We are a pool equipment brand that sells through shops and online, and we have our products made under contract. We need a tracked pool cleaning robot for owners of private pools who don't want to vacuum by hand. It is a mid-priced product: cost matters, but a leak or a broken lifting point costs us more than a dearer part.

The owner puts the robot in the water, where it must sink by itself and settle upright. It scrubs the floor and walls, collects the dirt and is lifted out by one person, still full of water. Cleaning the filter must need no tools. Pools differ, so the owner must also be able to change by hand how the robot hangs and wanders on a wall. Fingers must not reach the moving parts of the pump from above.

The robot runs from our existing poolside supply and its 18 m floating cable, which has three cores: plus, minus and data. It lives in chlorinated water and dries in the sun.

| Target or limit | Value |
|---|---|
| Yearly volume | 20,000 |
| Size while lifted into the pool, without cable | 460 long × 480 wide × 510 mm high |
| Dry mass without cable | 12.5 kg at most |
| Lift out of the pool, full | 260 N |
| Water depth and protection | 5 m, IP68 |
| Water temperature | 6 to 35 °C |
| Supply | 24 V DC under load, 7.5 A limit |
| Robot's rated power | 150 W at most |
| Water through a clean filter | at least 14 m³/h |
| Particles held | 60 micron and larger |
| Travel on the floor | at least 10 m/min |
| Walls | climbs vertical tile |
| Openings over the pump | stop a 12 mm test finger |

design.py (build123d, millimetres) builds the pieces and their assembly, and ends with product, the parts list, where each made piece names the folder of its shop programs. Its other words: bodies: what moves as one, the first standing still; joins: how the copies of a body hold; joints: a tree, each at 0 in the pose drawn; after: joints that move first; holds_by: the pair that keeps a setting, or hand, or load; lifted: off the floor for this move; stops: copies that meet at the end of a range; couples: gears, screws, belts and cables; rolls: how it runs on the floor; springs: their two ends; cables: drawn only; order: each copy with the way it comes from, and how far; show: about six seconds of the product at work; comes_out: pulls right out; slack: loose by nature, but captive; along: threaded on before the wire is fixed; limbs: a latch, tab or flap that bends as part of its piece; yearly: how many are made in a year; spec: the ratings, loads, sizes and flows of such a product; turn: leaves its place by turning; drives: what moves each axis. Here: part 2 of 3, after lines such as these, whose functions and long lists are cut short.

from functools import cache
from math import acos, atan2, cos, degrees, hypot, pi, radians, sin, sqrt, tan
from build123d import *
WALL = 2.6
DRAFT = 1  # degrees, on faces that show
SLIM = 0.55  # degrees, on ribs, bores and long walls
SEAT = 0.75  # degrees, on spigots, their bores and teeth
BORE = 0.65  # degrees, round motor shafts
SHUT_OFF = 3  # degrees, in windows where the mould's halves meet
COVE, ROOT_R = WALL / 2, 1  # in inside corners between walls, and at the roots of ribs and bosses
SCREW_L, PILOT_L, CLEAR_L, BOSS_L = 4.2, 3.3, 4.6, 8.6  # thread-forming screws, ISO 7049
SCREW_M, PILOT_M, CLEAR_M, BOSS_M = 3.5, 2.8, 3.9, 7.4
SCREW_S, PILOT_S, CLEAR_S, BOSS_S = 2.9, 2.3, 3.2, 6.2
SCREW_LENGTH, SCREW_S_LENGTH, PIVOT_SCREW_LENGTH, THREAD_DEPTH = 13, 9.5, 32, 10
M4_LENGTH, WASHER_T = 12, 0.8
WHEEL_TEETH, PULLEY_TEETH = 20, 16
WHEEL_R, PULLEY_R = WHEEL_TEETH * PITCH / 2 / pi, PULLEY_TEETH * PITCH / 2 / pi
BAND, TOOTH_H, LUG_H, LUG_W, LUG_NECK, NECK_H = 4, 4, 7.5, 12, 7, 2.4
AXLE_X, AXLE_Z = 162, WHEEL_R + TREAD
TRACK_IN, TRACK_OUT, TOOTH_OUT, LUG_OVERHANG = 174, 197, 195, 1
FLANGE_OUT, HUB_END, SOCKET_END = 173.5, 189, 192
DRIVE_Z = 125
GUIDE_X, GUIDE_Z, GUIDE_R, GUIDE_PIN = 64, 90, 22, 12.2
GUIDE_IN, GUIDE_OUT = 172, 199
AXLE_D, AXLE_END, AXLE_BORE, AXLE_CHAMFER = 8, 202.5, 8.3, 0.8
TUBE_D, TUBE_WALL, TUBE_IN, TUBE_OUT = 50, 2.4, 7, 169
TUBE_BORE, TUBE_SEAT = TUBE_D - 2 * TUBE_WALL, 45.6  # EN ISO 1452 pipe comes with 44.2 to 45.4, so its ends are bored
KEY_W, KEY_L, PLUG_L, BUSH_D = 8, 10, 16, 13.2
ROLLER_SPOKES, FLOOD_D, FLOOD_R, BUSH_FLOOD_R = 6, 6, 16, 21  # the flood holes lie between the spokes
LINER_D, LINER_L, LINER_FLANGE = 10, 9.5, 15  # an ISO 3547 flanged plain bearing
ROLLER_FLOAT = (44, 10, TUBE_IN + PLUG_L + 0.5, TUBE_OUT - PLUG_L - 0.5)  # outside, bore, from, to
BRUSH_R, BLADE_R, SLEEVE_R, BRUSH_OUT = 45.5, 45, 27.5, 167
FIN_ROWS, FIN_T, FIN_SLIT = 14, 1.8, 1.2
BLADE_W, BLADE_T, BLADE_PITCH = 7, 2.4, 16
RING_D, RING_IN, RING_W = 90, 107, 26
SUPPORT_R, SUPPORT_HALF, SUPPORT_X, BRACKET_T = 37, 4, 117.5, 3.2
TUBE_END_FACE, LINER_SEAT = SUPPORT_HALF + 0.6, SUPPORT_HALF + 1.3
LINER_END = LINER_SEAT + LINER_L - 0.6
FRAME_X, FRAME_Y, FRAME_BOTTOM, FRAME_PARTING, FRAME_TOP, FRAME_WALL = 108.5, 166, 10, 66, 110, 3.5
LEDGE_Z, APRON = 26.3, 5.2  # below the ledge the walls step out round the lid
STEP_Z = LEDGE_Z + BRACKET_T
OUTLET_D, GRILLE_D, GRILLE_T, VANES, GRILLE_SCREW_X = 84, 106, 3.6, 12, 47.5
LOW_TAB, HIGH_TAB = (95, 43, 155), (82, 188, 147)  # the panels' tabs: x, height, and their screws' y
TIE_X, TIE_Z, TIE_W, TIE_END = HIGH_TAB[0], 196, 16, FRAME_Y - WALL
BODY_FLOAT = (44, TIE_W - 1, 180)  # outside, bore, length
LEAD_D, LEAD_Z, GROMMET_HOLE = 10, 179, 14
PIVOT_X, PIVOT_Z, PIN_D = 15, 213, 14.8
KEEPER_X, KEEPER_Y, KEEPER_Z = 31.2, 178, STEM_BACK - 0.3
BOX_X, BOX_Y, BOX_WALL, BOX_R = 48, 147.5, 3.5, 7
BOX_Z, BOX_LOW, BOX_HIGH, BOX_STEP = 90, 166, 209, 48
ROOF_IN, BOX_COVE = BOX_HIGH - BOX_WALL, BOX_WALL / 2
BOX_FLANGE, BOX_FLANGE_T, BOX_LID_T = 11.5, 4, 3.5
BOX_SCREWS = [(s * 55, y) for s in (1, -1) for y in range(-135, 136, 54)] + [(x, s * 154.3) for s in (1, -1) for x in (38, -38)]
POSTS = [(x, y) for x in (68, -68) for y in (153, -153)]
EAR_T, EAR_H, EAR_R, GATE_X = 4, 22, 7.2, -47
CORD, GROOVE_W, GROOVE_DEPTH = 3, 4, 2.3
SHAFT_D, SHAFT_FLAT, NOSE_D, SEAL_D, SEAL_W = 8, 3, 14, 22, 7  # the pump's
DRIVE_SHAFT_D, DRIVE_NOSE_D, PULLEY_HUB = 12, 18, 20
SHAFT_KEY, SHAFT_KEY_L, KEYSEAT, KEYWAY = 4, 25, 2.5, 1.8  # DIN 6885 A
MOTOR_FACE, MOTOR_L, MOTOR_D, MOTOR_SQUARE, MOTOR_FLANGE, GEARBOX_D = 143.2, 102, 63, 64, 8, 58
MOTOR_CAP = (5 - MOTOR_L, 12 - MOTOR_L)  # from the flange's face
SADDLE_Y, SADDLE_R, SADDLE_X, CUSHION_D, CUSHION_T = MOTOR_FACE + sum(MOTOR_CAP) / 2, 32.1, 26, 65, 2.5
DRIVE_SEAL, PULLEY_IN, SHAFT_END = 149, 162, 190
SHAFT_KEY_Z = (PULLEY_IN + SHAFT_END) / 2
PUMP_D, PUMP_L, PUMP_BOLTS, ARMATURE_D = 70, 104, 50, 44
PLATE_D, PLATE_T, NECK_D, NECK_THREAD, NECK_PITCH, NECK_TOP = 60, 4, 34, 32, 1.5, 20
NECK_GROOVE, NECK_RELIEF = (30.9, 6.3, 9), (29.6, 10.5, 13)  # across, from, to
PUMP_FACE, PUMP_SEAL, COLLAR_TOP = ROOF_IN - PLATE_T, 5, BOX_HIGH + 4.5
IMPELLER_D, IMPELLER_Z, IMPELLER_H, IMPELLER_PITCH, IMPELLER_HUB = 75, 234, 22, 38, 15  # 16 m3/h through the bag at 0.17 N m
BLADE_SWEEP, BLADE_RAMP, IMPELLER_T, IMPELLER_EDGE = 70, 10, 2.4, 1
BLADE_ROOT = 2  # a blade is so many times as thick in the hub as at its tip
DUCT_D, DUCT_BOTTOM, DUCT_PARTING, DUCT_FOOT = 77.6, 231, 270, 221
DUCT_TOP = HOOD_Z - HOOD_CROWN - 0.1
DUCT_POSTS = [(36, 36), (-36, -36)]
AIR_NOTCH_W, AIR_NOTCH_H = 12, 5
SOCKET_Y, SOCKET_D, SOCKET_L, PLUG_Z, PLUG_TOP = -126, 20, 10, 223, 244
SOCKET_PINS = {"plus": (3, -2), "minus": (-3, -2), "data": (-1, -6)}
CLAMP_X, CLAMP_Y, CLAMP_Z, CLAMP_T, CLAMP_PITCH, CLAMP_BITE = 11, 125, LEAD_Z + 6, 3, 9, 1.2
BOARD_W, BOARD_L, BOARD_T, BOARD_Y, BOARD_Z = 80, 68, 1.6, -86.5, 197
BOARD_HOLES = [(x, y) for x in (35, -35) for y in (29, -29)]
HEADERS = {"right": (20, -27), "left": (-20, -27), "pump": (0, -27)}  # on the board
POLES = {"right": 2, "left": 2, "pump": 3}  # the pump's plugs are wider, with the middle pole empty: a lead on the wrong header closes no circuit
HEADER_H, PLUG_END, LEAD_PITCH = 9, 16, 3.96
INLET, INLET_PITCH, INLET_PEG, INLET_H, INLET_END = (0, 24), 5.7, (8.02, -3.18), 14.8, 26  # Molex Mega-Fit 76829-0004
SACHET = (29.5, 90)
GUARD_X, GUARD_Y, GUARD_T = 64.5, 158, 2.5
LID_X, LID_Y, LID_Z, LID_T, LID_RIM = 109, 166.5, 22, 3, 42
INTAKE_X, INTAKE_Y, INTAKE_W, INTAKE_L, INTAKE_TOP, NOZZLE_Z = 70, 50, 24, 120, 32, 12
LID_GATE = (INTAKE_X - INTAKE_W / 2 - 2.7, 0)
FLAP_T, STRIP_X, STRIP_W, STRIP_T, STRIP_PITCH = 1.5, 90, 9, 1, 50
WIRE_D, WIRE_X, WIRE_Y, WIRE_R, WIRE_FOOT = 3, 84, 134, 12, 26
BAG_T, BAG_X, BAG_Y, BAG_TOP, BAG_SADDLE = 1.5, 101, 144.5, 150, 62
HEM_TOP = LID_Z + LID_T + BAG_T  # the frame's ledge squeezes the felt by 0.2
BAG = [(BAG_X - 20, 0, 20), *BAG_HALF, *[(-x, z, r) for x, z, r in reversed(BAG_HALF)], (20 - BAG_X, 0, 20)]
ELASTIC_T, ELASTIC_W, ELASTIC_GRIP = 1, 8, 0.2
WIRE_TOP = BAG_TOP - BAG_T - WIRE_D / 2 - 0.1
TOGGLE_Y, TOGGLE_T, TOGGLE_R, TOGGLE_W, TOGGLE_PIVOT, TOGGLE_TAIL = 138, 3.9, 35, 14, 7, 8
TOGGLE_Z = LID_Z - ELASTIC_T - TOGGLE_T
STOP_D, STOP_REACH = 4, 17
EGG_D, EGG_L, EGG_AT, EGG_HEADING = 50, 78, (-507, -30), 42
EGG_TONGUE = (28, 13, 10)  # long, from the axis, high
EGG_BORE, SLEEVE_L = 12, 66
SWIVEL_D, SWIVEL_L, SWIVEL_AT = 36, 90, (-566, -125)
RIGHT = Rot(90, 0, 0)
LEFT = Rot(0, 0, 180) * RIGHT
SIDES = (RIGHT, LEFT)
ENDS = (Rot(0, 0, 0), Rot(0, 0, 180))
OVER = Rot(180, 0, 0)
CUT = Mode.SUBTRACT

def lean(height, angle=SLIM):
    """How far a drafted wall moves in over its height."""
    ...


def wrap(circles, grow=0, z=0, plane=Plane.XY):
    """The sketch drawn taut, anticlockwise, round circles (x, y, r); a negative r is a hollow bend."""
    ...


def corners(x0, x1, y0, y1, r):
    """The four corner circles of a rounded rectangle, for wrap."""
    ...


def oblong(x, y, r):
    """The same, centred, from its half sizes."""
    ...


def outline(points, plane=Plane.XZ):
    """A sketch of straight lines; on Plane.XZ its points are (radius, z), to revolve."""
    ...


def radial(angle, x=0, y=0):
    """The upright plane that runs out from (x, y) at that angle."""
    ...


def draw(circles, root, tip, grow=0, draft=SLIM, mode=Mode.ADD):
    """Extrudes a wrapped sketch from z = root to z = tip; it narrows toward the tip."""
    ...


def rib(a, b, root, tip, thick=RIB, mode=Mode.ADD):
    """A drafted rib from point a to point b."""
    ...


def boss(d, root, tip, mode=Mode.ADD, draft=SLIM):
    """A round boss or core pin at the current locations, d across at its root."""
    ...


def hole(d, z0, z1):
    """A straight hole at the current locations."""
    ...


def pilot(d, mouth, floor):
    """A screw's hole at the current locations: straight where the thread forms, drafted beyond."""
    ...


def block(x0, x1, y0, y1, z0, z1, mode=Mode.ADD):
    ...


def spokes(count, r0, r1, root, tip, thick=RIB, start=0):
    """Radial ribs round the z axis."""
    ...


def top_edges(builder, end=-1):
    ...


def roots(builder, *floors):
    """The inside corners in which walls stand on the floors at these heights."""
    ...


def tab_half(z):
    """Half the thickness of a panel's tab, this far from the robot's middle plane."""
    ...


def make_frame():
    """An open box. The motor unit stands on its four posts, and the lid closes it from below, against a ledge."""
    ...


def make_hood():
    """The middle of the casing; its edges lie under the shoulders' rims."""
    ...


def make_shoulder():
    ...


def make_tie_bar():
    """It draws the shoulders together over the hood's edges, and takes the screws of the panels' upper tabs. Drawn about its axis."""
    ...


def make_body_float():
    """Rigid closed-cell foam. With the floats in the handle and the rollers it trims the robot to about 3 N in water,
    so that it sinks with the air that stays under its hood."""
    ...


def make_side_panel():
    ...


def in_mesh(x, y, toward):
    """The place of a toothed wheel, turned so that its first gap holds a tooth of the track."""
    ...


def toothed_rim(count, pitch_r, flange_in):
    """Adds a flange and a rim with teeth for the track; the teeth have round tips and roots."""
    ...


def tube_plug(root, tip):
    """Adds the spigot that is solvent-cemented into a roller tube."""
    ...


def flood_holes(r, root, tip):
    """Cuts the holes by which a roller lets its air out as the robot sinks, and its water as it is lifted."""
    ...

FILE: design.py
@cache
def make_track_wheel():
    flange_in = FLANGE_OUT - 3
    with BuildPart() as part:
        rim = toothed_rim(WHEEL_TEETH, WHEEL_R, flange_in)
        revolve(outline([(TUBE_SEAT / 2 - 2.45, flange_in), (TUBE_SEAT / 2 - 2.43, TUBE_OUT), (TUBE_D / 2 - 0.8, TUBE_OUT), (TUBE_D / 2 - 0.7, flange_in)]), Axis.Z)
        tube_plug(TUBE_OUT, TUBE_OUT - PLUG_L)
        with BuildPart(mode=Mode.PRIVATE) as key:  # it lies in the tube's notch and drives the brush
            draw(corners(TUBE_SEAT / 2 - 1, TUBE_D / 2 - 0.8, 0.1 - KEY_W / 2, KEY_W / 2 - 0.1, 0.6), TUBE_OUT, TUBE_OUT - KEY_L + KEY_W / 2)
        add(key.part)
        boss(18, FLANGE_OUT, HUB_END)
        fillet(roots(part, FLANGE_OUT, flange_in), COVE)
        spokes(ROLLER_SPOKES, 8, rim, FLANGE_OUT, HUB_END - 1, 1.8)
        flood_holes(FLOOD_R, FLANGE_OUT, flange_in)
        boss(BUSH_D, HUB_END, flange_in, CUT, SEAT)
        boss(14.2, HUB_END, HUB_END - 0.6, CUT, 45)
    return part.part


@cache
def make_roller_bush():
    """It turns on the axle, captive between the wheel and the panel's socket; its disc keeps the track's teeth on the wheel."""
    r, bore, sleeve = WHEEL_R - BAND / 2 - 0.3, AXLE_BORE / 2, BUSH_D / 2 + 0.03
    disc, floor = TOOTH_OUT + 0.1, SOCKET_END - 0.5
    with BuildPart() as part:
        revolve(outline([(r, disc), (r - 0.04, disc + 2.6), (9.6, disc + 2.6), (9.3, floor), (bore + 0.4, floor), (bore, floor - 1.5), (bore, FLANGE_OUT + 1.5),
                         (bore + 0.5, FLANGE_OUT), (sleeve - 0.6, FLANGE_OUT), (sleeve - lean(HUB_END - FLANGE_OUT - 1, SEAT), FLANGE_OUT + 1), (sleeve, HUB_END), (11.7, HUB_END), (12, disc)]), Axis.Z)
        flood_holes(BUSH_FLOOD_R, disc, disc + 2.6)
    return part.part


@cache
def make_roller_tube():
    with BuildPart() as part:
        boss(TUBE_D, TUBE_IN, TUBE_OUT, draft=0)
        hole(TUBE_BORE, TUBE_IN, TUBE_OUT)
        for end, way in ((TUBE_IN, 1), (TUBE_OUT, -1)):
            hole(TUBE_SEAT, end, end + way * (PLUG_L + 1))
            boss(TUBE_SEAT + 1, end, end + way * 0.5, CUT, 45)
        with BuildSketch(Plane.YZ.offset(TUBE_D / 4)) as notch:
            with Locations((0, TUBE_OUT)):
                SlotOverall(2 * KEY_L, KEY_W, rotation=90)
        extrude(notch.sketch, TUBE_D / 2, mode=CUT)
    return part.part


@cache
def make_tube_end():
    """The inner end of a roller half; its plain bearing sits in a reamed H7 seat and turns on the axle.
    Its rim is smaller than the tube, so that a worn brush slides off over it."""
    with BuildPart() as part:
        boss(TUBE_D - 0.4, TUBE_END_FACE, TUBE_IN)
        tube_plug(TUBE_IN, TUBE_IN + PLUG_L)
        boss(LINER_D + 6, TUBE_IN, LINER_END, draft=2)
        fillet(roots(part, TUBE_IN).sort_by(SortBy.RADIUS)[:2], COVE)  # the tube seats in the outermost corner
        spokes(ROLLER_SPOKES, 7, TUBE_SEAT / 2 - 2, TUBE_IN, LINER_END - 1)
        flood_holes(FLOOD_R, TUBE_IN, TUBE_END_FACE)
        hole(LINER_FLANGE + 0.4, TUBE_END_FACE, LINER_SEAT)
        hole(LINER_D, LINER_SEAT, LINER_END)
        boss(LINER_D + 1, LINER_SEAT, LINER_SEAT + 0.5, CUT, 45)
    return part.part


@cache
def make_tube_bearing():
    """Its flange runs against the centre support, which keeps it in its seat."""
    r, bore, face = LINER_D / 2 + 0.04, AXLE_D / 2 + 0.04, LINER_SEAT - 1
    return turned((bore + 0.4, face), (LINER_FLANGE / 2, face), (LINER_FLANGE / 2, LINER_SEAT), (r, LINER_SEAT), (r, face + LINER_L - 0.6),
                  (r - 0.4, face + LINER_L), (bore, face + LINER_L), (bore, face + 0.4))


@cache
def make_roller_float():
    """Rigid closed-cell foam."""
    outside, bore, start, end = ROLLER_FLOAT
    with BuildPart() as part:
        boss(outside, start, end, draft=0)
        hole(bore, start, end)
    return part.part


@cache
def make_brush():
    """Rows of slit fins alternate with rows of cross blades, with a gap for the climbing ring."""
    # moulded as a closed sleeve, not as a flat mat with a seam
    inner = (RING_IN - TUBE_IN) / 3
    fins = [(TUBE_IN + k * inner + 0.3, TUBE_IN + (k + 1) * inner + 0.3 - FIN_SLIT) for k in range(3)] + [(RING_IN + RING_W + 0.4, BRUSH_OUT - 0.3)]
    blades = [RING_IN - 10 - k * BLADE_PITCH for k in range(6)] + [RING_IN + RING_W + 9 + k * BLADE_PITCH for k in range(2)]
    with BuildPart() as fin_row:
        with BuildSketch(Plane.YZ.offset(SLEEVE_R - 1)):
            for z0, z1 in fins:
                with Locations((0, (z0 + z1) / 2)):
                    Rectangle(FIN_T, z1 - z0)
        extrude(amount=BRUSH_R - SLEEVE_R + 1, taper=SLIM)
    with BuildPart() as blade_row:
        with BuildSketch(Plane.YZ.offset(SLEEVE_R - 1)):
            with Locations(*[(0, z) for z in blades]):
                Rectangle(BLADE_W, BLADE_T)
        extrude(amount=BLADE_R - SLEEVE_R + 1, taper=DRAFT)
    with BuildPart() as part:
        boss(2 * SLEEVE_R, TUBE_IN, BRUSH_OUT, draft=0)
        hole(TUBE_D - 1.4, TUBE_IN, BRUSH_OUT)  # it is stretched onto the tube
        with PolarLocations(0, FIN_ROWS):
            add(fin_row.part)
        with PolarLocations(0, FIN_ROWS, 180 / FIN_ROWS):
            add(blade_row.part)
    return part.part


@cache
def make_climbing_ring():
    with BuildPart() as part:
        boss(RING_D, RING_IN, RING_IN + RING_W, draft=0)
        hole(2 * SLEEVE_R - 4, RING_IN, RING_IN + RING_W)  # it is stretched onto the brush
        fillet(part.edges().filter_by(GeomType.CIRCLE).group_by(SortBy.RADIUS)[-1], 1.5)
    return part.part


@cache
def make_axle():
    with BuildPart() as part:
        boss(AXLE_D, -AXLE_END, AXLE_END, draft=0)
        chamfer(part.edges().filter_by(GeomType.CIRCLE), AXLE_CHAMFER)
    return part.part


def support_foot():
    """The place of a centre support's screws and the two ends of its foot, about the axle."""
    return SUPPORT_X - AXLE_X, STEP_Z + 0.05 - AXLE_Z, FRAME_PARTING - BRACKET_T - 0.05 - AXLE_Z


@cache
def make_centre_support():
    """The white joint between two roller halves; its foot is screwed between two brackets of the frame. Drawn about the axle."""
    foot, low, high = support_foot()
    with BuildPart() as part:
        for s in (1, -1):
            boss(2 * SUPPORT_R, 0, s * SUPPORT_HALF)
            draw(corners(foot - 1, 10 - SUPPORT_R, low, high, 1), 0, s * (SUPPORT_HALF - 0.5))
            boss(2 * SUPPORT_R - 4.8, s * SUPPORT_HALF, s * 1.3, CUT)
            with BuildPart(mode=Mode.PRIVATE) as pocket:
                draw(corners(foot + 3, 10 - SUPPORT_R, low + 2.4, high - 2.4, 1), s * SUPPORT_HALF, s * 1.3)
                boss(2 * SUPPORT_R + 0.1, 0, s * SUPPORT_HALF, CUT)
            add(pocket.part, mode=CUT)
            boss(14, 0, s * SUPPORT_HALF)
            boss(AXLE_BORE + 1.2, s * SUPPORT_HALF, s * (SUPPORT_HALF - 0.7), CUT, 45)
        hole(AXLE_BORE, -SUPPORT_HALF, SUPPORT_HALF)
        with Locations(Pos(foot, 0) * Rot(-90, 0, 0)):
            boss(BOSS_M, low, high, draft=0)
            for end in (low, high):
                boss(PILOT_M + 0.1, end, (low + high) / 2, CUT)
    return part.part


@cache
def make_drive_pulley():
    with BuildPart() as part:
        rim = toothed_rim(PULLEY_TEETH, PULLEY_R, FLANGE_OUT - 3)
        boss(PULLEY_HUB, FLANGE_OUT - 3, PULLEY_IN, draft=SEAT)
        boss(PULLEY_HUB, FLANGE_OUT, SHAFT_END + 2.6, draft=SEAT)
        fillet(roots(part, FLANGE_OUT, FLANGE_OUT - 3), COVE)
        spokes(8, PULLEY_HUB / 2 - 1, rim, FLANGE_OUT, SHAFT_END, 1.8)
        play, side = 0.02 + lean(SHAFT_END - PULLEY_IN, BORE), SHAFT_KEY / 2 + 0.03
        boss(DRIVE_SHAFT_D + 2 * play, PULLEY_IN, SHAFT_END, CUT, BORE)
        boss(DRIVE_SHAFT_D + 1.6, PULLEY_IN, PULLEY_IN + 1.8, CUT, 45)
        top = DRIVE_SHAFT_D / 2 + KEYWAY
        extrude(outline([(0, PULLEY_IN), (top + play, PULLEY_IN), (top, SHAFT_END), (0, SHAFT_END)]), side, both=True, mode=CUT)
        hole(4.4, SHAFT_END, TOOTH_OUT)
    return part.part


def shaft_bore(z0, z1):
    """Cuts the bore for the pump's shaft with its flat."""
    play = 0.02 + lean(z1 - z0, BORE)  # at the mouth; it is snug at its floor
    with BuildPart(mode=Mode.PRIVATE) as bore:
        boss(SHAFT_D + 2 * play, z0, z1, draft=BORE)
        draw(corners(-SHAFT_D, SHAFT_FLAT, -SHAFT_D, SHAFT_D, 1), z0, z1, play, BORE, Mode.INTERSECT)
    add(bore.part, mode=CUT)
    boss(SHAFT_D + 1.4, z0, z0 + 1.8, CUT, 45)


@cache
def make_guide_wheel():
    """It rides on the lugs, wraps the track round the drive pulley and keeps it taut. It fits either way round."""
    web = (GUIDE_IN + GUIDE_OUT) / 2
    with BuildPart() as part:
        for end, way in ((GUIDE_IN, -1), (GUIDE_OUT, 1)):
            rim = end - way * 0.5
            revolve(outline([(0, web), (GUIDE_R, web), (GUIDE_R - 0.15, rim - way * 2), (GUIDE_R - 1.4, rim), (GUIDE_R - 2.5, rim), (GUIDE_R - 2.7, web + way * 1.3), (0, web + way * 1.3)]), Axis.Z)
            boss(GUIDE_PIN + 5, web, end)
            boss(GUIDE_PIN + 0.4, end, web, CUT)
            boss(GUIDE_PIN + 1.6, end, end - way * 0.7, CUT, 45)
        fillet(roots(part, web + 1.3, web - 1.3), COVE)
    return part.part


# ---------------------------------------------------------------- motor unit

@cache
def box_body(depth=0):
    """The motor box's solid shape, less a skin of that depth: high over the pump and the board, low over the left motor."""
    edge, far, foot = BOX_WALL + BOX_COVE, 2 * BOX_Y, BOX_STEP + lean(BOX_HIGH - BOX_LOW, DRAFT)
    roofs = [(-far, 0, 10), (far, 0, 10), (far, BOX_LOW - 10, 10), (foot + BOX_COVE, BOX_LOW + BOX_COVE, -BOX_COVE),
             (BOX_STEP - edge - 1, BOX_HIGH - edge - 1, edge + 1), (-far, BOX_HIGH - 10, 10)]
    with BuildPart() as part:
        draw(oblong(BOX_X, BOX_Y, BOX_R), BOX_Z, BOX_HIGH + 1, -depth)
        extrude(wrap(roofs, -depth, plane=Plane.YZ), 2 * BOX_X, both=True, mode=Mode.INTERSECT)
        fillet(part.faces().filter_by(Axis.Z).sort_by(Axis.Z)[-1].edges().sort_by(Axis.Y)[0], edge - depth)
    return part.part


def box_room():
    """The motor box's inside: two ribs take each gearmotor's torque by its square flange, and two more hold its tail down."""
    with BuildPart() as ribs:
        for sy, roof in ((-1, BOX_HIGH), (1, BOX_LOW)):
            for sx in (1, -1):
                key, low = sx * (MOTOR_SQUARE / 2 + 1.45), DRIVE_Z - 13
                rib((key, sy * (MOTOR_FACE - MOTOR_FLANGE + 2)), (key, sy * (MOTOR_FACE + 1.5)), roof, low, 1.9 + 2 * lean(roof - low))
                rib((sx * (SADDLE_X + 1.5), sy * SADDLE_Y), (sx * (BOX_X - BOX_WALL + 0.5), sy * SADDLE_Y), roof, DRIVE_Z, 2.2 + 2 * lean(roof - DRIVE_Z))
        add(motor_room(SADDLE_R, 0, SADDLE_Y + 5), mode=CUT)
    with BuildPart() as part:
        add(box_body(BOX_WALL))
        add(ribs.part, mode=CUT)
        fillet(part.edges(Select.NEW), ROOT_R)
    return part.part


@cache
def make_motor_box():
    flange_top = BOX_Z + BOX_FLANGE_T
    with BuildPart() as part:
        add(box_body())
        draw(oblong(BOX_X + BOX_FLANGE, BOX_Y + BOX_FLANGE, 5), BOX_Z, flange_top, 0, DRAFT)
        fillet(roots(part, flange_top), BOX_COVE)
        with Locations(*[side * Pos(0, DRIVE_Z) for side in SIDES]):
            boss(SEAL_D + 6.4, BOX_Y - 2, DRIVE_SEAL + SEAL_W + 1)
        fillet(part.edges(Select.NEW), BOX_COVE)
        for x, y in POSTS:  # each ear is a deep cup, whose walls run into the box's corner
            ear = [(x, y, EAR_R), (x / abs(x) * (BOX_X - 3.5), y / abs(y) * (BOX_Y - BOX_R), EAR_R)]
            with BuildPart(mode=Mode.PRIVATE) as cup:
                draw(ear, BOX_Z, BOX_Z + EAR_H)
                draw(ear, BOX_Z + EAR_H, BOX_Z + EAR_T, -2.4, mode=CUT)
            add(cup.part)
        draw(corners(GATE_X - 6, GATE_X + 6, -POSTS[0][1] - EAR_R, -BOX_Y, 1), BOX_Z, flange_top - 0.5)  # a pad for the gate
        for x, y in BOX_SCREWS:
            if abs(x) < BOX_X:
                rib((x, y), (x, y / abs(y) * (BOX_Y - 1)), flange_top, flange_top + 10, 2.6)
            elif abs(y) < BOX_Y - 20:
                s, top = x / abs(x), (BOX_HIGH if y < BOX_STEP else BOX_LOW) - 8
                with BuildSketch(Plane.XZ.offset(-y), mode=Mode.PRIVATE) as web:
                    Polygon((s * (BOX_X - 2.5), flange_top), (s * (abs(x) - 0.5), flange_top), (s * (abs(x) - 2), flange_top + 12), (s * (BOX_X + 1), top), (s * (BOX_X - 2.5), top), align=None)
                with BuildPart(mode=Mode.PRIVATE) as stiffener:
                    extrude(web.sketch, 3, both=True)
                    rib((s * (BOX_X - 4), y), (x, y), flange_top, top, 3.2, Mode.INTERSECT)
                add(stiffener.part)
        with Locations(*BOX_SCREWS):
            boss(BOSS_M, flange_top, flange_top + 10)
        boss(NECK_D + 7, BOX_HIGH - 1, COLLAR_TOP)
        with Locations(*plate_screws()):
            boss(14.4, BOX_HIGH - 1, COLLAR_TOP - 1.3)
        with Locations(*DUCT_POSTS):
            boss(BOSS_L, BOX_HIGH - 1, DUCT_FOOT)
        add(lead_cradle())
        fillet(roots(part, BOX_LOW), ROOT_R)
        add(box_room(), mode=CUT)

        # bosses for the board, then the holes; no screw passes through the wall
        with Locations(*[(x, BOARD_Y + y) for x, y in BOARD_HOLES]):
            boss(BOSS_S, ROOF_IN + 0.5, BOARD_Z)
            hole(PILOT_S, BOARD_Z, ROOF_IN + 0.3)
        with Locations(*BOX_SCREWS):
            pilot(PILOT_M, BOX_Z, flange_top + 8)
        with Locations(*POSTS):
            hole(CLEAR_L + 0.4, BOX_Z, flange_top)
        with Locations(*DUCT_POSTS):
            hole(PILOT_L, BOX_HIGH, DUCT_FOOT)
        with Locations((0, SOCKET_Y)):
            hole(SOCKET_D + 0.4, ROOF_IN, BOX_HIGH)
        with Locations(*plate_screws()):  # the heads of the pump's screws lie in these pockets and take its torque
            boss(8.6, ROOF_IN, ROOF_IN + 3.7, CUT, SHUT_OFF)
        hole(NECK_D, ROOF_IN, COLLAR_TOP)
        boss(NECK_D + 1.4, ROOF_IN, ROOF_IN + 1.5, CUT, 25)
        with Locations(*[side * Pos(0, DRIVE_Z) for side in SIDES]):  # the gearmotor's pilot, and the seat of an ISO 6194 shaft seal
            hole(DRIVE_NOSE_D + 0.1, MOTOR_FACE, DRIVE_SEAL)
            hole(SEAL_D, DRIVE_SEAL, DRIVE_SEAL + SEAL_W + 1)
            boss(SEAL_D + 1.2, DRIVE_SEAL + SEAL_W + 1, DRIVE_SEAL + SEAL_W, CUT, 31)
    return part.part


def plate_screws():
    return [(0, PUMP_BOLTS / 2), (0, -PUMP_BOLTS / 2)]


def motor_room(r, y0, y1):
    """A cylinder round each gearmotor's axis."""
    with BuildPart() as part:
        with Locations(*[side * Pos(0, DRIVE_Z) for side in SIDES]):
            boss(2 * r, y0, y1, draft=0)
    return part.part


def lead_cradle():
    """Three saddles between two side walls with a screw boss each; the lead's pull runs midway between the screws."""
    with BuildPart() as part:
        for k in (-1, 0, 1):
            rib((-CLAMP_X, CLAMP_Y + k * CLAMP_PITCH), (CLAMP_X, CLAMP_Y + k * CLAMP_PITCH), BOX_LOW - 1, LEAD_Z - 1, 2.8)
        with Locations(Pos(0, 0, LEAD_Z) * LEFT):
            hole(LEAD_D, 0, BOX_Y)
        for x in (CLAMP_X, -CLAMP_X):
            rib((x, CLAMP_Y - 1.5 * CLAMP_PITCH), (x, CLAMP_Y + 1.5 * CLAMP_PITCH), BOX_LOW - 1, CLAMP_Z - 2, 3)
        with Locations((CLAMP_X, CLAMP_Y), (-CLAMP_X, CLAMP_Y)):
            boss(BOSS_L + 0.6, BOX_LOW - 1, CLAMP_Z)
            pilot(PILOT_L, CLAMP_Z, BOX_LOW + 1)
    return part.part


@cache
def make_box_lid():
    under, edge = BOX_Z - BOX_LID_T, oblong(BOX_X, BOX_Y, BOX_R)
    with BuildPart() as part:
        draw(oblong(BOX_X + BOX_FLANGE, BOX_Y + BOX_FLANGE, 5), BOX_Z, under, 0, DRAFT)
        with BuildPart(mode=Mode.PRIVATE) as bead:
            draw(edge, under + 0.5, under - 1.6, 3.2, 10)
            draw(edge, under - 1.6, under + 0.5, -3.2, 10, CUT)
        add(bead.part)
        with BuildPart(mode=Mode.PRIVATE) as register:
            draw(edge, BOX_Z, BOX_Z + 2.5, -BOX_WALL - 0.25, 5)
            draw(edge, BOX_Z + 2.5, BOX_Z, -BOX_WALL - 2.2, 5, CUT)
        add(register.part)
        with BuildPart(mode=Mode.PRIVATE) as groove:
            draw(edge, BOX_Z, BOX_Z - GROOVE_DEPTH, GROOVE_W / 2 + 0.1, 2)
            draw(edge, BOX_Z - GROOVE_DEPTH, BOX_Z, -GROOVE_W / 2, 2, CUT)
        for y in range(-135, 136, 27):
            rib((1 - BOX_X, y), (BOX_X - 1, y), under + 0.5, under - 9, 2.4)
        rib((0, 1 - BOX_Y), (0, BOX_Y - 1), under + 0.5, under - 9, 2.4)
        add(groove.part, mode=CUT)

        # a wall behind each gearmotor's flange keeps it in its pilot, a saddle carries its tail, and a ring steadies the pump's foot
        with BuildPart(mode=Mode.PRIVATE) as cradles:
            for s in (1, -1):
                behind = s * (MOTOR_FACE - MOTOR_FLANGE - 1.75)
                draw([(-28, behind, 1.7), (28, behind, 1.7)], BOX_Z, BOX_Z + 17, 0, 2)
                for x in (SADDLE_X, -SADDLE_X):
                    rib((x, behind - s * 0.5), (x, behind - s * 10), BOX_Z, BOX_Z + 13, 2.4)
                rib((-SADDLE_X, s * SADDLE_Y), (SADDLE_X, s * SADDLE_Y), BOX_Z, BOX_Z + 13, 3)
            add(motor_room(SADDLE_R, 0, SADDLE_Y + 5), mode=CUT)
            add(motor_room(GEARBOX_D / 2 + 0.5, SADDLE_Y + 5, BOX_Y), mode=CUT)
            boss(31.4, BOX_Z, PUMP_FACE - PUMP_L + 3.3)
            boss(26.2, PUMP_FACE - PUMP_L + 3.3, BOX_Z, CUT)
        add(cradles.part)
        draw(corners(SACHET[0] - 9, SACHET[0] + 9, SACHET[1] - 30, SACHET[1] + 30, 1), BOX_Z, BOX_Z + 7, 1.6)  # a fence round the desiccant
        draw(corners(SACHET[0] - 9, SACHET[0] + 9, SACHET[1] - 30, SACHET[1] + 30, 1), BOX_Z + 7, BOX_Z, -0.1, mode=CUT)
        with Locations(*BOX_SCREWS):
            hole(CLEAR_M + 0.3, under - 3, BOX_Z)
    return part.part


@cache
def make_box_gasket():
    path = wrap(oblong(BOX_X, BOX_Y, BOX_R), (CORD - GROOVE_W) / 2 - 0.1, BOX_Z - GROOVE_DEPTH / 2).outer_wire()  # stretched onto the groove's inner wall
    with BuildPart() as part:
        with BuildSketch(Plane(path @ 0, z_dir=path % 0)):
            Circle(CORD / 2)
        sweep(path=path)
    return part.part


DRIVE_SOCKET = Pos(21, -6, -MOTOR_L - 1.6) * Rot(90, 0, 0)  # on the motors; each faces the box's mouth
PUMP_SOCKET = Rot(0, 0, 135) * Pos(0, PUMP_D / 2 + 4.6, 22 - PUMP_L) * OVER


@cache
def make_gearmotor():
    """The flange's face is z = 0."""
    r, (tail, cap) = MOTOR_D / 2, MOTOR_CAP
    with BuildPart() as part:
        draw(oblong(MOTOR_SQUARE / 2, MOTOR_SQUARE / 2, 6), -MOTOR_FLANGE, 0, draft=0)
        chamfer(top_edges(part), 0.5)
        revolve(outline([(0, 5), (DRIVE_NOSE_D / 2 - 0.5, 5), (DRIVE_NOSE_D / 2, 4.5), (DRIVE_NOSE_D / 2, -1), (GEARBOX_D / 2, -1), (GEARBOX_D / 2, -40), (r, -40), (r, cap),
                         (r - 1, cap), (r - 1, tail), (r - 3, 3 - MOTOR_L), (10, 3 - MOTOR_L), (9, -MOTOR_L), (0, -MOTOR_L)]), Axis.Z)
        with Locations(DRIVE_SOCKET):
            add(make_header(POLES["right"]))
        hole(DRIVE_SHAFT_D + 0.06, -34, 5)
    return part.part


@cache
def make_motor_cushion():
    """It is stretched onto the gearmotor's end cap, and the saddles of box and lid squeeze it."""
    with BuildPart() as part:
        boss(CUSHION_D, *MOTOR_CAP, draft=0)
        hole(CUSHION_D - 2 * CUSHION_T, *MOTOR_CAP)
    return part.part


def motor_shaft(d, z0, end):
    """A shaft with an M4 hole in its end."""
    with BuildPart() as part:
        boss(d, z0, end, draft=0)
        chamfer(top_edges(part), 0.5)
        hole(4, end - 12, end)
    return part.part


@cache
def make_shaft_key():
    """Drawn on its shaft's axis."""
    with BuildPart() as part:
        with BuildSketch(Plane.YZ.offset(DRIVE_SHAFT_D / 2 - KEYSEAT)):
            SlotOverall(SHAFT_KEY_L, SHAFT_KEY, rotation=90)
        extrude(amount=SHAFT_KEY)
    return part.part


@cache
def make_gearmotor_shaft():
    with BuildPart() as part:
        add(motor_shaft(DRIVE_SHAFT_D, -33.9, SHAFT_END - MOTOR_FACE))
        with Locations((0, 0, SHAFT_KEY_Z - MOTOR_FACE)):
            add(make_shaft_key(), mode=CUT)
    return part.part


@cache
def make_pump_motor():
    """The mounting face is z = 0; two brush holders stand out of the lower end cap."""
    r = PUMP_D / 2
    with BuildPart() as part:
        revolve(outline([(0, 3), (NOSE_D / 2 - 0.5, 3), (NOSE_D / 2, 2.5), (NOSE_D / 2, 0), (r - 2, 0), (r, -2), (r, 18 - PUMP_L), (r - 1, 18 - PUMP_L),
                         (r - 1, 4 - PUMP_L), (13, 4 - PUMP_L), (12, -PUMP_L), (0, -PUMP_L)]), Axis.Z)
        for x0, x1 in ((14, r + 5), (-r - 5, -14)):
            block(x0, x1, -6, 6, 4 - PUMP_L, 15 - PUMP_L)
        with Locations(PUMP_SOCKET):
            add(make_header(POLES["pump"]))
        hole(SHAFT_D + 0.06, 8 - PUMP_L, 3)
        hole(ARMATURE_D + 1, 17 - PUMP_L, -10)
        with Locations(*plate_screws()):
            hole(4, -10, 0)
    return part.part


@cache
def make_pump_plate():
    """The pump motor is screwed to it inside the box. Its neck stands in the water and carries the motor's heat there;
    an O-ring seals it in the roof, and it holds two ISO 6194 shaft seals with grease between them. The motor's face is z = 0."""
    neck, thread, (groove, g0, g1), (relief, r0, r1) = NECK_D / 2 - 0.07, NECK_THREAD / 2, NECK_GROOVE, NECK_RELIEF
    with BuildPart() as part:
        revolve(outline([(NOSE_D / 2 + 0.52, 0), (PLATE_D / 2 - 0.3, 0), (PLATE_D / 2 - 0.3, PLATE_T), (neck, PLATE_T), (neck, g0), (groove / 2, g0), (groove / 2, g1), (neck, g1),
                         (neck, r0 - 0.5), (neck - 0.5, r0), (relief / 2, r0), (relief / 2, r1), (thread, r1), (thread, NECK_TOP - 1), (thread - 1, NECK_TOP),
                         (SEAL_D / 2 + 0.6, NECK_TOP), (SEAL_D / 2, NECK_TOP - 1), (SEAL_D / 2, PUMP_SEAL), (NOSE_D / 2 + 0.02, PUMP_SEAL), (NOSE_D / 2 + 0.02, 0.5)]), Axis.Z)
        with Locations(*plate_screws()):
            hole(4.3, 0, PLATE_T)
    return part.part


@cache
def make_pump_shaft():
    """The motor's armature: commutator, windings and lamination stack on the shaft."""
    r, end = ARMATURE_D / 2, IMPELLER_Z + IMPELLER_H - 3 - PUMP_FACE
    with BuildPart() as part:
        add(motor_shaft(SHAFT_D, 8.1 - PUMP_L, end))
        block(SHAFT_FLAT, SHAFT_D, -SHAFT_D, SHAFT_D, IMPELLER_Z - PUMP_FACE - 1, end, CUT)
        revolve(outline([(0, -86), (10, -86), (10, -74), (r - 4, -71), (r - 3, -64), (r, -64), (r, -22), (r - 3, -22), (r - 5, -14), (6, -12), (6, -10.1), (0, -10.1)]), Axis.Z)
    return part.part


def blade_rise(angle):
    """The height of an impeller blade's middle, that far round from its leading edge."""
    return IMPELLER_H / 2 + (angle - BLADE_SWEEP / 2) * IMPELLER_PITCH / 360


def under_blade(lap=0):
    """The room below one blade, up to the blade's middle; from both its edges a ramp runs down to the hub's foot."""
    r0, r1 = IMPELLER_HUB / 2 - 1, IMPELLER_D / 2 + 3
    section = lambda angle, top: outline([(r0, -1), (r1 + lean(top + 1, 5), -1), (r1, top), (r0, top)], radial(-angle))
    below = [section(angle, blade_rise(angle)) for angle in ((BLADE_SWEEP + 2 * lap) * k / 10 - lap for k in range(11))]
    with BuildPart() as part:
        loft(below)
        loft([section(-lap - BLADE_RAMP, -0.5), below[0]])
        loft([below[-1], section(BLADE_SWEEP + lap + BLADE_RAMP, -0.5)])
    return part.part


@cache
def make_impeller():
    """Three left-hand helical blades lift the water, and their drag tightens the screw; the hub's foot is z = 0."""
    root, tip = IMPELLER_HUB / 2 - 1.5, IMPELLER_D / 2
    with BuildPart() as blade:
        for k in range(11):
            angle = BLADE_SWEEP * k / 10
            half = (IMPELLER_EDGE + (IMPELLER_T - IMPELLER_EDGE) * sin(pi * k / 10)) / 2
            with BuildSketch(radial(-angle)):
                with Locations((0, blade_rise(angle))):
                    Polygon((root, -BLADE_ROOT * half), (tip, -half), (tip, half), (root, BLADE_ROOT * half), align=None)
        loft()
    with BuildPart() as pad:  # below a blade the hub's draft runs the other way
        boss(IMPELLER_HUB + 0.1 + 2 * lean(IMPELLER_H, SEAT), IMPELLER_H, 0, draft=SEAT)
        add(under_blade(0.6), mode=Mode.INTERSECT)
    with BuildPart() as part:
        boss(IMPELLER_HUB, 0, IMPELLER_H, draft=SEAT)
        with PolarLocations(0, 3):
            add(blade.part)
            add(pad.part)
        shaft_bore(0, IMPELLER_H - 3)
        hole(4.4, 0, IMPELLER_H)
    return part.part

@cache
def make_duct():
    """It stands on the motor box, shrouds the impeller, and takes the grille's screws."""
    r, low, high = DUCT_D / 2, lean(DUCT_PARTING - DUCT_BOTTOM), lean(DUCT_TOP - DUCT_PARTING)
    with BuildPart() as part:
        revolve(outline([(r, DUCT_PARTING), (r + low, DUCT_BOTTOM + 1.2), (r + low + 1, DUCT_BOTTOM), (r + 3.2 - low, DUCT_BOTTOM), (r + 3.2, DUCT_PARTING),
                         (r + 3.2 - high, DUCT_TOP), (r + high, DUCT_TOP)]), Axis.Z)
        for x, y in DUCT_POSTS:
            rib((x * 0.8, y * 0.8), (x * 0.9, y * 0.9), DUCT_PARTING, DUCT_BOTTOM, 3)
        with Locations(*DUCT_POSTS):
            boss(15, DUCT_PARTING, DUCT_FOOT)
            boss(10.4, DUCT_PARTING, DUCT_FOOT + 3, CUT)
            hole(CLEAR_L, DUCT_FOOT, DUCT_FOOT + 3)
        for s in (1, -1):
            rib((s * (r + 2), 0), (s * (GRILLE_SCREW_X - 3), 0), DUCT_PARTING, DUCT_TOP, 2.6)
        with Locations((GRILLE_SCREW_X, 0), (-GRILLE_SCREW_X, 0)):
            boss(BOSS_M + 0.4, DUCT_PARTING, DUCT_TOP)
            hole(PILOT_M, DUCT_PARTING, DUCT_TOP)
        draw(oblong(AIR_NOTCH_W / 2, r + 5, 1), DUCT_TOP, DUCT_TOP - AIR_NOTCH_H, 0, SHUT_OFF, CUT)  # two notches let the air out of the hood as the robot sinks
    return part.part


@cache
def make_guard():
    """A lattice that keeps the bag from sealing itself against the motor box."""
    under = FRAME_PARTING - GUARD_T
    with BuildPart() as part:
        draw(oblong(GUARD_X, GUARD_Y, 4), under, FRAME_PARTING)
        with Locations(*POSTS):
            boss(13, under, FRAME_PARTING)
            hole(CLEAR_L + 0.4, under, FRAME_PARTING)
        with BuildSketch(Plane.XY.offset(under)) as lattice:
            with GridLocations(24, 15, 5, 19):
                Rectangle(20.5, 11.5)
        extrude(lattice.sketch, GUARD_T, mode=CUT)
        with BuildPart(mode=Mode.PRIVATE) as finger:
            rib((0, -3), (0, 3), FRAME_PARTING - 0.5, BOX_Z + 10, 2.6)
        with GridLocations(2 * GUARD_X - 3.4, 15, 2, 19):
            add(finger.part)
    return part.part


@cache
def make_board():
    with BuildPart() as part:
        draw(oblong(BOARD_W / 2, BOARD_L / 2, 3), 0, BOARD_T, draft=0)
        with Locations(*BOARD_HOLES):
            hole(CLEAR_S, 0, BOARD_T)
        for key, at in HEADERS.items():
            with Locations(at), GridLocations(LEAD_PITCH, 0, POLES[key], 1):
                hole(1.7, 0, BOARD_T)
        with Locations(INLET):
            with GridLocations(INLET_PITCH, INLET_PITCH, 2, 2):
                hole(1.8, 0, BOARD_T)
            with Locations(*inlet_pegs()):
                hole(3, 0, BOARD_T)
    return part.part


@cache
def make_header(poles):
    """JST VH, with its locking wall."""
    half = poles * LEAD_PITCH / 2
    with BuildPart() as part:
        block(-half, half, -2, 4.8, 0, 3.2)
        block(1.2 - half, half - 1.2, -3.7, -2, 0, HEADER_H)
        with GridLocations(LEAD_PITCH, 0, poles, 1):
            boss(1.2, 3.2, HEADER_H + 1.5, draft=0)
            boss(1.6, 0, -3.4, draft=0)
    return part.part


@cache
def make_lead_plug(poles):
    half = poles * LEAD_PITCH / 2
    with BuildPart() as part:
        block(-half, half, -1.95, 4.4, 3.2, PLUG_END)
        with GridLocations(LEAD_PITCH, 0, poles, 1):
            hole(1.2, 3.2, HEADER_H + 2)
    return part.part


def inlet_pegs():
    return [(s * INLET_PEG[0], INLET_PEG[1]) for s in (1, -1)]


@cache
def make_inlet_header():
    """Molex Mega-Fit, four poles, with two pegs and the nose that the plug latches on."""
    with BuildPart() as part:
        block(-6, 6, -6.3, 6.1, 0, INLET_H)
        block(-5.2, 5.2, -5.2, 5.2, 3, INLET_H, CUT)
        block(-1.7, 1.7, -7.8, -6.3, INLET_H - 5, INLET_H - 2)
        block(-9.5, 9.5, INLET_PEG[1] - 1.5, INLET_PEG[1] + 1.5, 0, 2)
        with GridLocations(INLET_PITCH, INLET_PITCH, 2, 2):
            boss(1.7, INLET_H - 3, -3.4, draft=0)
        with Locations(*inlet_pegs()):
            boss(2.9, 0, -3.4, draft=0)
    return part.part


@cache
def make_inlet_plug():
    with BuildPart() as part:
        block(-5.1, 5.1, -5.1, 5.1, 3, INLET_H)
        block(-6, 6, -6, 6, INLET_H, INLET_END)
        block(-2.2, 2.2, -9.2, -7.9, INLET_H - 6.5, INLET_H + 6)
        block(-2.2, 2.2, -7.9, -6, INLET_H + 2, INLET_H + 4)
        with GridLocations(INLET_PITCH, INLET_PITCH, 2, 2):
            hole(1.66, 3, INLET_H)
    return part.part


@cache
def make_desiccant():
    with BuildPart() as part:
        draw(oblong(9, 30, 1.5), 0, 9, draft=0)
        fillet(top_edges(part), 1.2)
    return part.part


# ---------------------------------------------------------------- lead

def turned(*points):
    with BuildPart() as part:
        revolve(outline(points), Axis.Z)
    return part.part


@cache
def make_socket():
    """A sealed three-pole panel socket, M20 x 1.5 below its flange and M24 x 1.5 above; the panel's face is z = 0."""
    top = PLUG_Z - BOX_HIGH
    with BuildPart() as part:
        add(turned((0, -SOCKET_L), (SOCKET_D / 2, -SOCKET_L), (SOCKET_D / 2, 0), (10.95, 0), (10.95, 1.5), (13.6, 1.5), (13.6, 0), (15, 0), (15, 3), (12, 3), (12, top), (8, top), (8, 2), (0, 2)))
        block(7, 9, -1, 1, 2, top)
        with Locations(*SOCKET_PINS.values()):
            boss(3, -SOCKET_L - 4, -SOCKET_L, draft=0)
    return part.part


def lock_nut(thread, across, height):
    with BuildPart() as part:
        with BuildSketch():
            RegularPolygon(across / 2, 6, major_radius=False)
            Circle(thread / 2, mode=CUT)
        extrude(amount=height)
    return part.part


def make_socket_nut():
    return lock_nut(SOCKET_D, 24, 5)


def make_pump_nut():
    return lock_nut(NECK_THREAD, 41, 7)


@cache
def make_cable_plug():
    """Overmoulded on the lead; its collar lies on the socket's mouth at z = 0."""
    with BuildPart() as part:
        add(turned((0, -11), (7.4, -11), (7.95, -10), (7.95, 0), (11, 0), (11, 3), (8, 3), (7, PLUG_TOP - PLUG_Z), (0, PLUG_TOP - PLUG_Z)))
        block(6.9, 9, -1.1, 1.1, -11, 0, CUT)
    return part.part


@cache
def make_plug_ring():
    with BuildPart() as part:
        add(turned((12, -9), (15, -9), (15, 5), (14, 6), (8.4, 6), (8.4, 3), (12, 3)))
        with PolarLocations(16, 12):
            hole(3.6, -9, 6)
    return part.part


@cache
def make_lead_clamp():
    """Its two ribs press the lead down between the cradle's saddles; its underside is z = 0."""
    reach = LEAD_Z + LEAD_D / 2 - CLAMP_BITE - CLAMP_Z
    with BuildPart() as part:
        draw(oblong(CLAMP_X + 5.5, CLAMP_PITCH, 4), 0, CLAMP_T)
        for s in (1, -1):
            rib((-5, s * CLAMP_PITCH / 2), (5, s * CLAMP_PITCH / 2), 0, reach, 2.4)
            rib((-CLAMP_X - 1, s * (CLAMP_PITCH - 2.2)), (CLAMP_X + 1, s * (CLAMP_PITCH - 2.2)), CLAMP_T, CLAMP_T + 4, 2.2)
        with Locations((CLAMP_X, 0), (-CLAMP_X, 0)):
            hole(CLEAR_L, 0, CLAMP_T)
    return part.part


@cache
def make_grommet():
    """The panel's outer face is z = 0."""
    r, bore = GROMMET_HOLE / 2, LEAD_D / 2
    return turned((bore, -WALL - 2), (r + 1, -WALL - 2), (r + 1.5, -WALL), (r, -WALL), (r, 0), (r + 2, 0), (r + 2, 2), (bore + 1, 12), (bore, 12))


@cache
def make_blanking_plug():
    """It shuts the lead's hole in the right shoulder; the shoulder's outer face is z = 0."""
    r = (LEAD_D + 1) / 2
    return turned((0, -WALL - 2), (r - 0.5, -WALL - 2), (r + 0.6, -WALL), (r, -WALL), (r, 0), (r + 1.8, 0), (r + 1.8, 1.5), (0, 1.5))


@cache
def make_lead_sleeve():
    """A bend guard on the lead; the egg is glued round its thin end."""
    r = EGG_BORE / 2 - 0.02
    return turned((LEAD_D / 2, -EGG_L), (r, -EGG_L), (r, 0), (7.5, 0), (8, 1), (8, SLEEVE_L - 4), (r, SLEEVE_L), (LEAD_D / 2, SLEEVE_L))


def egg_notch():
    length, inner, height = EGG_TONGUE
    with BuildPart() as part:
        draw(corners(-length / 2, length / 2, -EGG_D, -inner, 2), 0, -height - 0.1, 0.1, 5)
    return part.part


@cache
def make_cable_float():
    """One half of the egg; the tongue of each half lies in the notch of the other."""
    length, inner, height = EGG_TONGUE
    with BuildPart() as part:
        with BuildSketch():
            Ellipse(EGG_L / 2 + 2, EGG_D / 2)
            with Locations((0, EGG_BORE / 2)):
                Rectangle(EGG_L, EGG_D, align=(Align.CENTER, Align.MIN), mode=Mode.INTERSECT)
        revolve(axis=Axis.X)
        with BuildPart(mode=Mode.PRIVATE) as kept:
            block(-EGG_L, EGG_L, -EGG_D, EGG_D, -EGG_D, 0)
            draw(corners(-length / 2, length / 2, inner, EGG_D, 2), 0, height, -0.1, 5)
            add(egg_notch(), mode=CUT)
        add(kept.part, mode=Mode.INTERSECT)
    return part.part


@cache
def make_swivel_housing():
    r = SWIVEL_D / 2
    return turned((0, 0), (8, 0), (r - 3, 6), (r, 10), (r, SWIVEL_L - 20), (10, SWIVEL_L - 20), (10, 30), (0, 30))


@cache
def make_swivel_rotor():
    """Its free end takes the 18 m floating cable from the poolside supply."""
    r = SWIVEL_D / 2
    return turned((0, 30.1), (9.95, 30.1), (9.95, SWIVEL_L - 19.7), (r - 1, SWIVEL_L - 19.7), (r - 1, SWIVEL_L - 6), (9, SWIVEL_L), (6, SWIVEL_L), (6, SWIVEL_L - 10), (0, SWIVEL_L - 10))


# ---------------------------------------------------------------- bottom lid and bag

def toggle_stops():
    """The two pegs that a toggle's tail meets, about its pivot."""
    beside = (TOGGLE_TAIL + STOP_D) / 2
    return [(-beside, -STOP_REACH), (STOP_REACH, beside)]


@cache
def make_bottom_lid():
    top, rim = LID_Z + LID_T, oblong(BAG_X - BAG_T - 0.2, BAG_Y - BAG_T - 0.2, 5)
    slot = corners(INTAKE_X - INTAKE_W / 2, INTAKE_X + INTAKE_W / 2, INTAKE_Y - INTAKE_L / 2, INTAKE_Y + INTAKE_L / 2, 4)
    with BuildPart() as walls:  # one intake, and a long rib that with the rim carries the water in the lifted robot
        draw(slot, LID_Z, INTAKE_TOP, 2.4)
        draw(slot, LID_Z, NOZZLE_Z, 2.4, 3)
        rib((30, 3.2 - BAG_Y), (30, BAG_Y - 3.2), LID_Z + 1, LID_RIM, 2.2)
    with BuildPart() as half:  # the seats of one flap, one bag support and one toggle
        rib((STRIP_X, INTAKE_Y - INTAKE_L / 2), (STRIP_X, INTAKE_Y + INTAKE_L / 2), LID_Z + 1, INTAKE_TOP, 1.8)
        with Locations(*[(STRIP_X, INTAKE_Y + k * STRIP_PITCH) for k in (-1, 0, 1)]):
            boss(BOSS_S, LID_Z + 1, INTAKE_TOP)
        with Locations((WIRE_X, WIRE_Y), (WIRE_X, -WIRE_Y)):
            boss(8, LID_Z + 1, WIRE_FOOT + 18)
        with Locations((0, TOGGLE_Y)):
            boss(BOSS_M, LID_Z + 1, LID_Z + 10.5)
            boss(TOGGLE_PIVOT + 5, LID_Z, LID_Z - 0.5)
            boss(TOGGLE_PIVOT, LID_Z, TOGGLE_Z)
            with Locations(*toggle_stops()):
                boss(STOP_D, LID_Z, TOGGLE_Z + 0.5)
        for y in (-80, 0, 80):
            rib((0, y), (INTAKE_X - 18, y), LID_Z + 1, top + 12, 1.8)
    with BuildPart() as holes:
        draw(slot, NOZZLE_Z, INTAKE_TOP, 0.1)
        with Locations(*[(STRIP_X, INTAKE_Y + k * STRIP_PITCH) for k in (-1, 0, 1)]):
            boss(PILOT_S, top - 0.5, INTAKE_TOP, draft=0)
        with Locations((WIRE_X, WIRE_Y), (WIRE_X, -WIRE_Y)):
            boss(WIRE_D + 0.15, WIRE_FOOT, WIRE_FOOT + 18, draft=0)
            boss(WIRE_D + 1.1, WIRE_FOOT + 18, WIRE_FOOT + 17.4, draft=45)
        with Locations((0, TOGGLE_Y)):
            boss(PILOT_M, TOGGLE_Z, TOGGLE_Z + SCREW_LENGTH, draft=0)
    with BuildPart() as part:
        draw(rim, top, LID_RIM)
        draw(rim, LID_RIM, top, -2.4, mode=CUT)
        draw(oblong(LID_X, LID_Y, 5), LID_Z, top)
        with Locations(*ENDS):
            add(walls.part)
        fillet(roots(part, top, LID_Z), COVE)
        with Locations(*ENDS):
            add(half.part)
            add(holes.part, mode=CUT)
        with Locations(LID_GATE):  # a pad for the gate, beside a nozzle, where nothing bears
            boss(5, LID_Z, NOZZLE_Z, draft=3)
    return part.part


@cache
def make_intake_flap():
    """Drawn about its middle screw; suction lifts its free edge."""
    free = INTAKE_X - INTAKE_W / 2 - 3 - STRIP_X
    with BuildPart() as part:
        draw(corners(free, STRIP_W / 2 + 1, -INTAKE_L / 2 - 3, INTAKE_L / 2 + 3, 3), 0, FLAP_T, draft=0)
        with GridLocations(0, STRIP_PITCH, 1, 3):
            hole(CLEAR_S, 0, FLAP_T)
    return part.part


@cache
def make_flap_strip():
    with BuildPart() as part:
        draw(oblong(STRIP_W / 2, INTAKE_L / 2, 2), 0, STRIP_T, draft=0)
        with GridLocations(0, STRIP_PITCH, 1, 3):
            hole(CLEAR_S, 0, STRIP_T)
    return part.part


@cache
def make_toggle():
    """A quarter-turn latch; its tongue, along +y, passes right through the frame's slot. An O-ring in its face gives it friction."""
    with BuildPart() as part:
        draw([(TOGGLE_W / 2 - 3, TOGGLE_R - 3, 3), (3 - TOGGLE_W / 2, TOGGLE_R - 3, 3), (0, 0, 8.5)], TOGGLE_T, 0)
        chamfer(top_edges(part, 0), 0.8)
        draw([(0, 0, TOGGLE_TAIL / 2), (0, -24, TOGGLE_TAIL / 2)], TOGGLE_T, 0)
        rib((0, -10), (0, -25), 0.5, -4.5, 2.4)
        hole(TOGGLE_PIVOT + 0.3, 0, TOGGLE_T)
        hole(TOGGLE_PIVOT + 4, TOGGLE_T - 0.7, TOGGLE_T)
    return part.part


@cache
def make_bag_support():
    with BuildPart() as part:
        with BuildLine(Plane.YZ) as path:
            FilletPolyline((-WIRE_Y, WIRE_FOOT), (-WIRE_Y, WIRE_TOP), (WIRE_Y, WIRE_TOP), (WIRE_Y, WIRE_FOOT), radius=WIRE_R)
        with BuildSketch(Plane.XY.offset(WIRE_FOOT)):
            with Locations((0, -WIRE_Y)):
                Circle(WIRE_D / 2)
        sweep(path=path.line)
    return part.part


def bag_section(depth=0):
    """The bag's outline, less a skin of that depth: two pockets beside the motor box and a saddle under it."""
    with BuildSketch(Plane.XZ) as sketch:
        add(wrap(BAG, -depth))
        with Locations((0, HEM_TOP)):
            Rectangle(2 * LID_X, BAG_TOP, align=(Align.CENTER, Align.MIN), mode=Mode.INTERSECT)
    return sketch.sketch


@cache
def make_bag_wall():
    # the bag's four panels meet edge to edge, without their seam allowances
    with BuildPart() as part:
        extrude(bag_section(), BAG_Y, both=True)
        extrude(bag_section(BAG_T), BAG_Y, both=True, mode=CUT)
    return part.part


@cache
def make_bag_end():
    """Drawn like the pieces of the robot's sides."""
    with BuildPart() as part:
        extrude(Plane.XZ.to_local_coords(bag_section(BAG_T)), BAG_T, dir=(0, 0, 1))
    return part.part


@cache
def make_bag_hem():
    """It lies on the lid's border and is the gasket under the frame's ledge; suction draws the lid up against it."""
    with BuildPart() as part:
        draw(oblong(LID_X, LID_Y, 5), 0, BAG_T, -ELASTIC_GRIP, 0)
        draw(oblong(BAG_X - BAG_T, BAG_Y - BAG_T, 0.5), 0, BAG_T, 0, 0, CUT)
    return part.part


@cache
def make_bag_elastic():
    """Sewn round the hem. It is stretched over the lid's edge and draws in under it, so the bag stays on the lid until it is peeled off."""
    edge = oblong(LID_X, LID_Y, 5)
    with BuildPart() as part:
        draw(edge, LID_Z - ELASTIC_T, LEDGE_Z, ELASTIC_T - ELASTIC_GRIP, 0)
        draw(edge, LID_Z, LEDGE_Z, -ELASTIC_GRIP, 0, CUT)
        draw(oblong(LID_X - ELASTIC_W, LID_Y - ELASTIC_W, 5), LID_Z - ELASTIC_T, LID_Z, 0, 0, CUT)
    return part.part


# ---------------------------------------------------------------- standard parts

def pan_screw(d, length, head_d, head_h, point):
    """A cross-recess pan head screw; the face that bears is z = 0."""
    tip = d * (0.1 if point > 1 else 0.39)
    with BuildPart() as part:
        revolve(outline([(0, -length), (tip, -length), (d / 2, point - length), (d / 2, 0), (head_d / 2, 0), (head_d / 2, head_h * 0.5),
                         (head_d * 0.44, head_h * 0.8), (head_d * 0.3, head_h), (0, head_h)]), Axis.Z)
        with Locations((0, 0, head_h)):
            for turn in (0, 90):
                Box(d * 1.05, d * 0.24, head_h * 1.2, rotation=(0, 0, turn), mode=CUT)
    return part.part


def ring(bore, outside, height):
    return turned((bore / 2, 0), (outside / 2, 0), (outside / 2, height), (bore / 2, height))


def make_pivot_screw():
    return pan_screw(SCREW_L, PIVOT_SCREW_LENGTH, 8, 3.5, 3.4)


def make_large_screw():
    return pan_screw(SCREW_L, SCREW_LENGTH, 8, 3.5, 3.4)


def make_medium_screw():
    return pan_screw(SCREW_M, SCREW_LENGTH, 6.6, 2.9, 2.8)


def make_small_screw():
    return pan_screw(SCREW_S, SCREW_S_LENGTH, 5.5, 2.4, 2.3)


def make_machine_screw():
    return pan_screw(4, M4_LENGTH, 8, 3.1, 0.5)


def make_washer():
    return ring(4.3, 9, WASHER_T)


def make_wide_washer():
    return ring(3.2, 9, WASHER_T)


def shaft_seal(shaft, seat):
    """Its rubber jacket is 0.3 larger than its seat."""
    r, lip = seat / 2 + 0.15, shaft / 2
    return turned((lip, 0), (r - 0.5, 0), (r, 0.8), (r, SEAL_W), (r - 1.5, SEAL_W), (r - 1.5, 2), (lip + 2, 2), (lip + 2, SEAL_W), (lip, SEAL_W),
                  (lip, SEAL_W - 1.5), (lip + 0.6, 3.5), (lip, 1.5))


def make_pump_seal():
    return shaft_seal(SHAFT_D, SEAL_D)


def make_drive_seal():
    return shaft_seal(DRIVE_SHAFT_D, SEAL_D)


def o_ring(bore, cord):
    with BuildPart() as part:
        Torus((bore + cord) / 2, cord / 2)
    return part.part


def make_friction_ring():
    return o_ring(TOGGLE_PIVOT, 1.5)


def make_socket_seal():
    return o_ring(22, 2)


def make_neck_seal():
    return o_ring(30, 2)


# ---------------------------------------------------------------- places

HANDLE = Pos(PIVOT_X, 0, PIVOT_Z)
ROLLER_SPOTS = {"right front": (RIGHT, 1), "right rear": (RIGHT, -1), "left front": (LEFT, -1), "left rear": (LEFT, 1)}
GEARMOTORS = [side * Pos(0, DRIVE_Z, MOTOR_FACE) for side in SIDES]
PULLEYS = [side * in_mesh(0, DRIVE_Z, (0, PULLEY_R)) for side in SIDES]
PUMP = Pos(0, 0, PUMP_FACE)
BOARD = Pos(0, BOARD_Y, BOARD_Z) * OVER
BOARD_PLUGS = {key: BOARD * Pos(x, y, BOARD_T) for key, (x, y) in HEADERS.items()}
MOTOR_PLUGS = {"right": GEARMOTORS[0] * DRIVE_SOCKET, "left": GEARMOTORS[1] * DRIVE_SOCKET, "pump": PUMP * PUMP_SOCKET}
INLET_PLUG = BOARD * Pos(*INLET, BOARD_T)
TIE_BARS = [Pos(x, 0, TIE_Z) for x in (TIE_X, -TIE_X)]
TOGGLES = [end * Pos(0, TOGGLE_Y, TOGGLE_Z) for end in reversed(ENDS)]
STRIPS = [end * Pos(STRIP_X, INTAKE_Y, INTAKE_TOP) for end in ENDS]
EGG = Pos(*EGG_AT, EGG_D / 2) * Rot(0, 0, EGG_HEADING)
EGG_WAY = Vector(-1, 0, 0).rotate(Axis.Z, EGG_HEADING)
SWIVEL = Pos(*SWIVEL_AT, SWIVEL_D / 2) * Rot(90, 0, 0)

if __name__ == "__main__":
    large, medium, small, machine, pivot_screw = make_large_screw(), make_medium_screw(), make_small_screw(), make_machine_screw(), make_pivot_screw()
    washer, wide_washer, drive_seal, pump_seal, friction_ring = make_washer(), make_wide_washer(), make_drive_seal(), make_pump_seal(), make_friction_ring()
    rollers = [side * in_mesh(s * AXLE_X, AXLE_Z, (s * WHEEL_R, 0)) for side, s in ROLLER_SPOTS.values()]
    shaft_ends = [p * Pos(0, 0, SHAFT_END + 2.6) for p in PULLEYS] + [Pos(0, 0, IMPELLER_Z + IMPELLER_H)]
    panel_screws = [Pos(s * x, y - tab_half(z + 4), z) * Rot(90, 0, 0) for x, y, z in (LOW_TAB, HIGH_TAB) for s in (1, -1)]
    support_screws = [Pos(SUPPORT_X, 0, FRAME_PARTING), Pos(SUPPORT_X, 0, LEDGE_Z) * OVER]
    keepers = [side * Pos(x, KEEPER_Y, KEEPER_Z) * OVER for side in SIDES for x in (KEEPER_X, -KEEPER_X)]

    assembly = Compound(children=[
        Pos() * make_frame(),  # Frame-1
        Pos() * make_hood(),  # Hood-1
        *[side * make_shoulder() for side in SIDES],  # Shoulder
        RIGHT * Pos(0, LEAD_Z, FRAME_Y) * make_blanking_plug(),  # Blanking plug-1
        *[place * make_tie_bar() for place in TIE_BARS],  # Tie bar
        *[place * RIGHT * Pos(0, 0, -BODY_FLOAT[2] / 2) * make_body_float() for place in TIE_BARS],  # Body float
        *[side * Pos(x, TIE_Z, FRAME_Y) * large for side in SIDES for x in (TIE_X, -TIE_X)],  # Tie screw
        RIGHT * make_side_panel(),  # Side panel-1
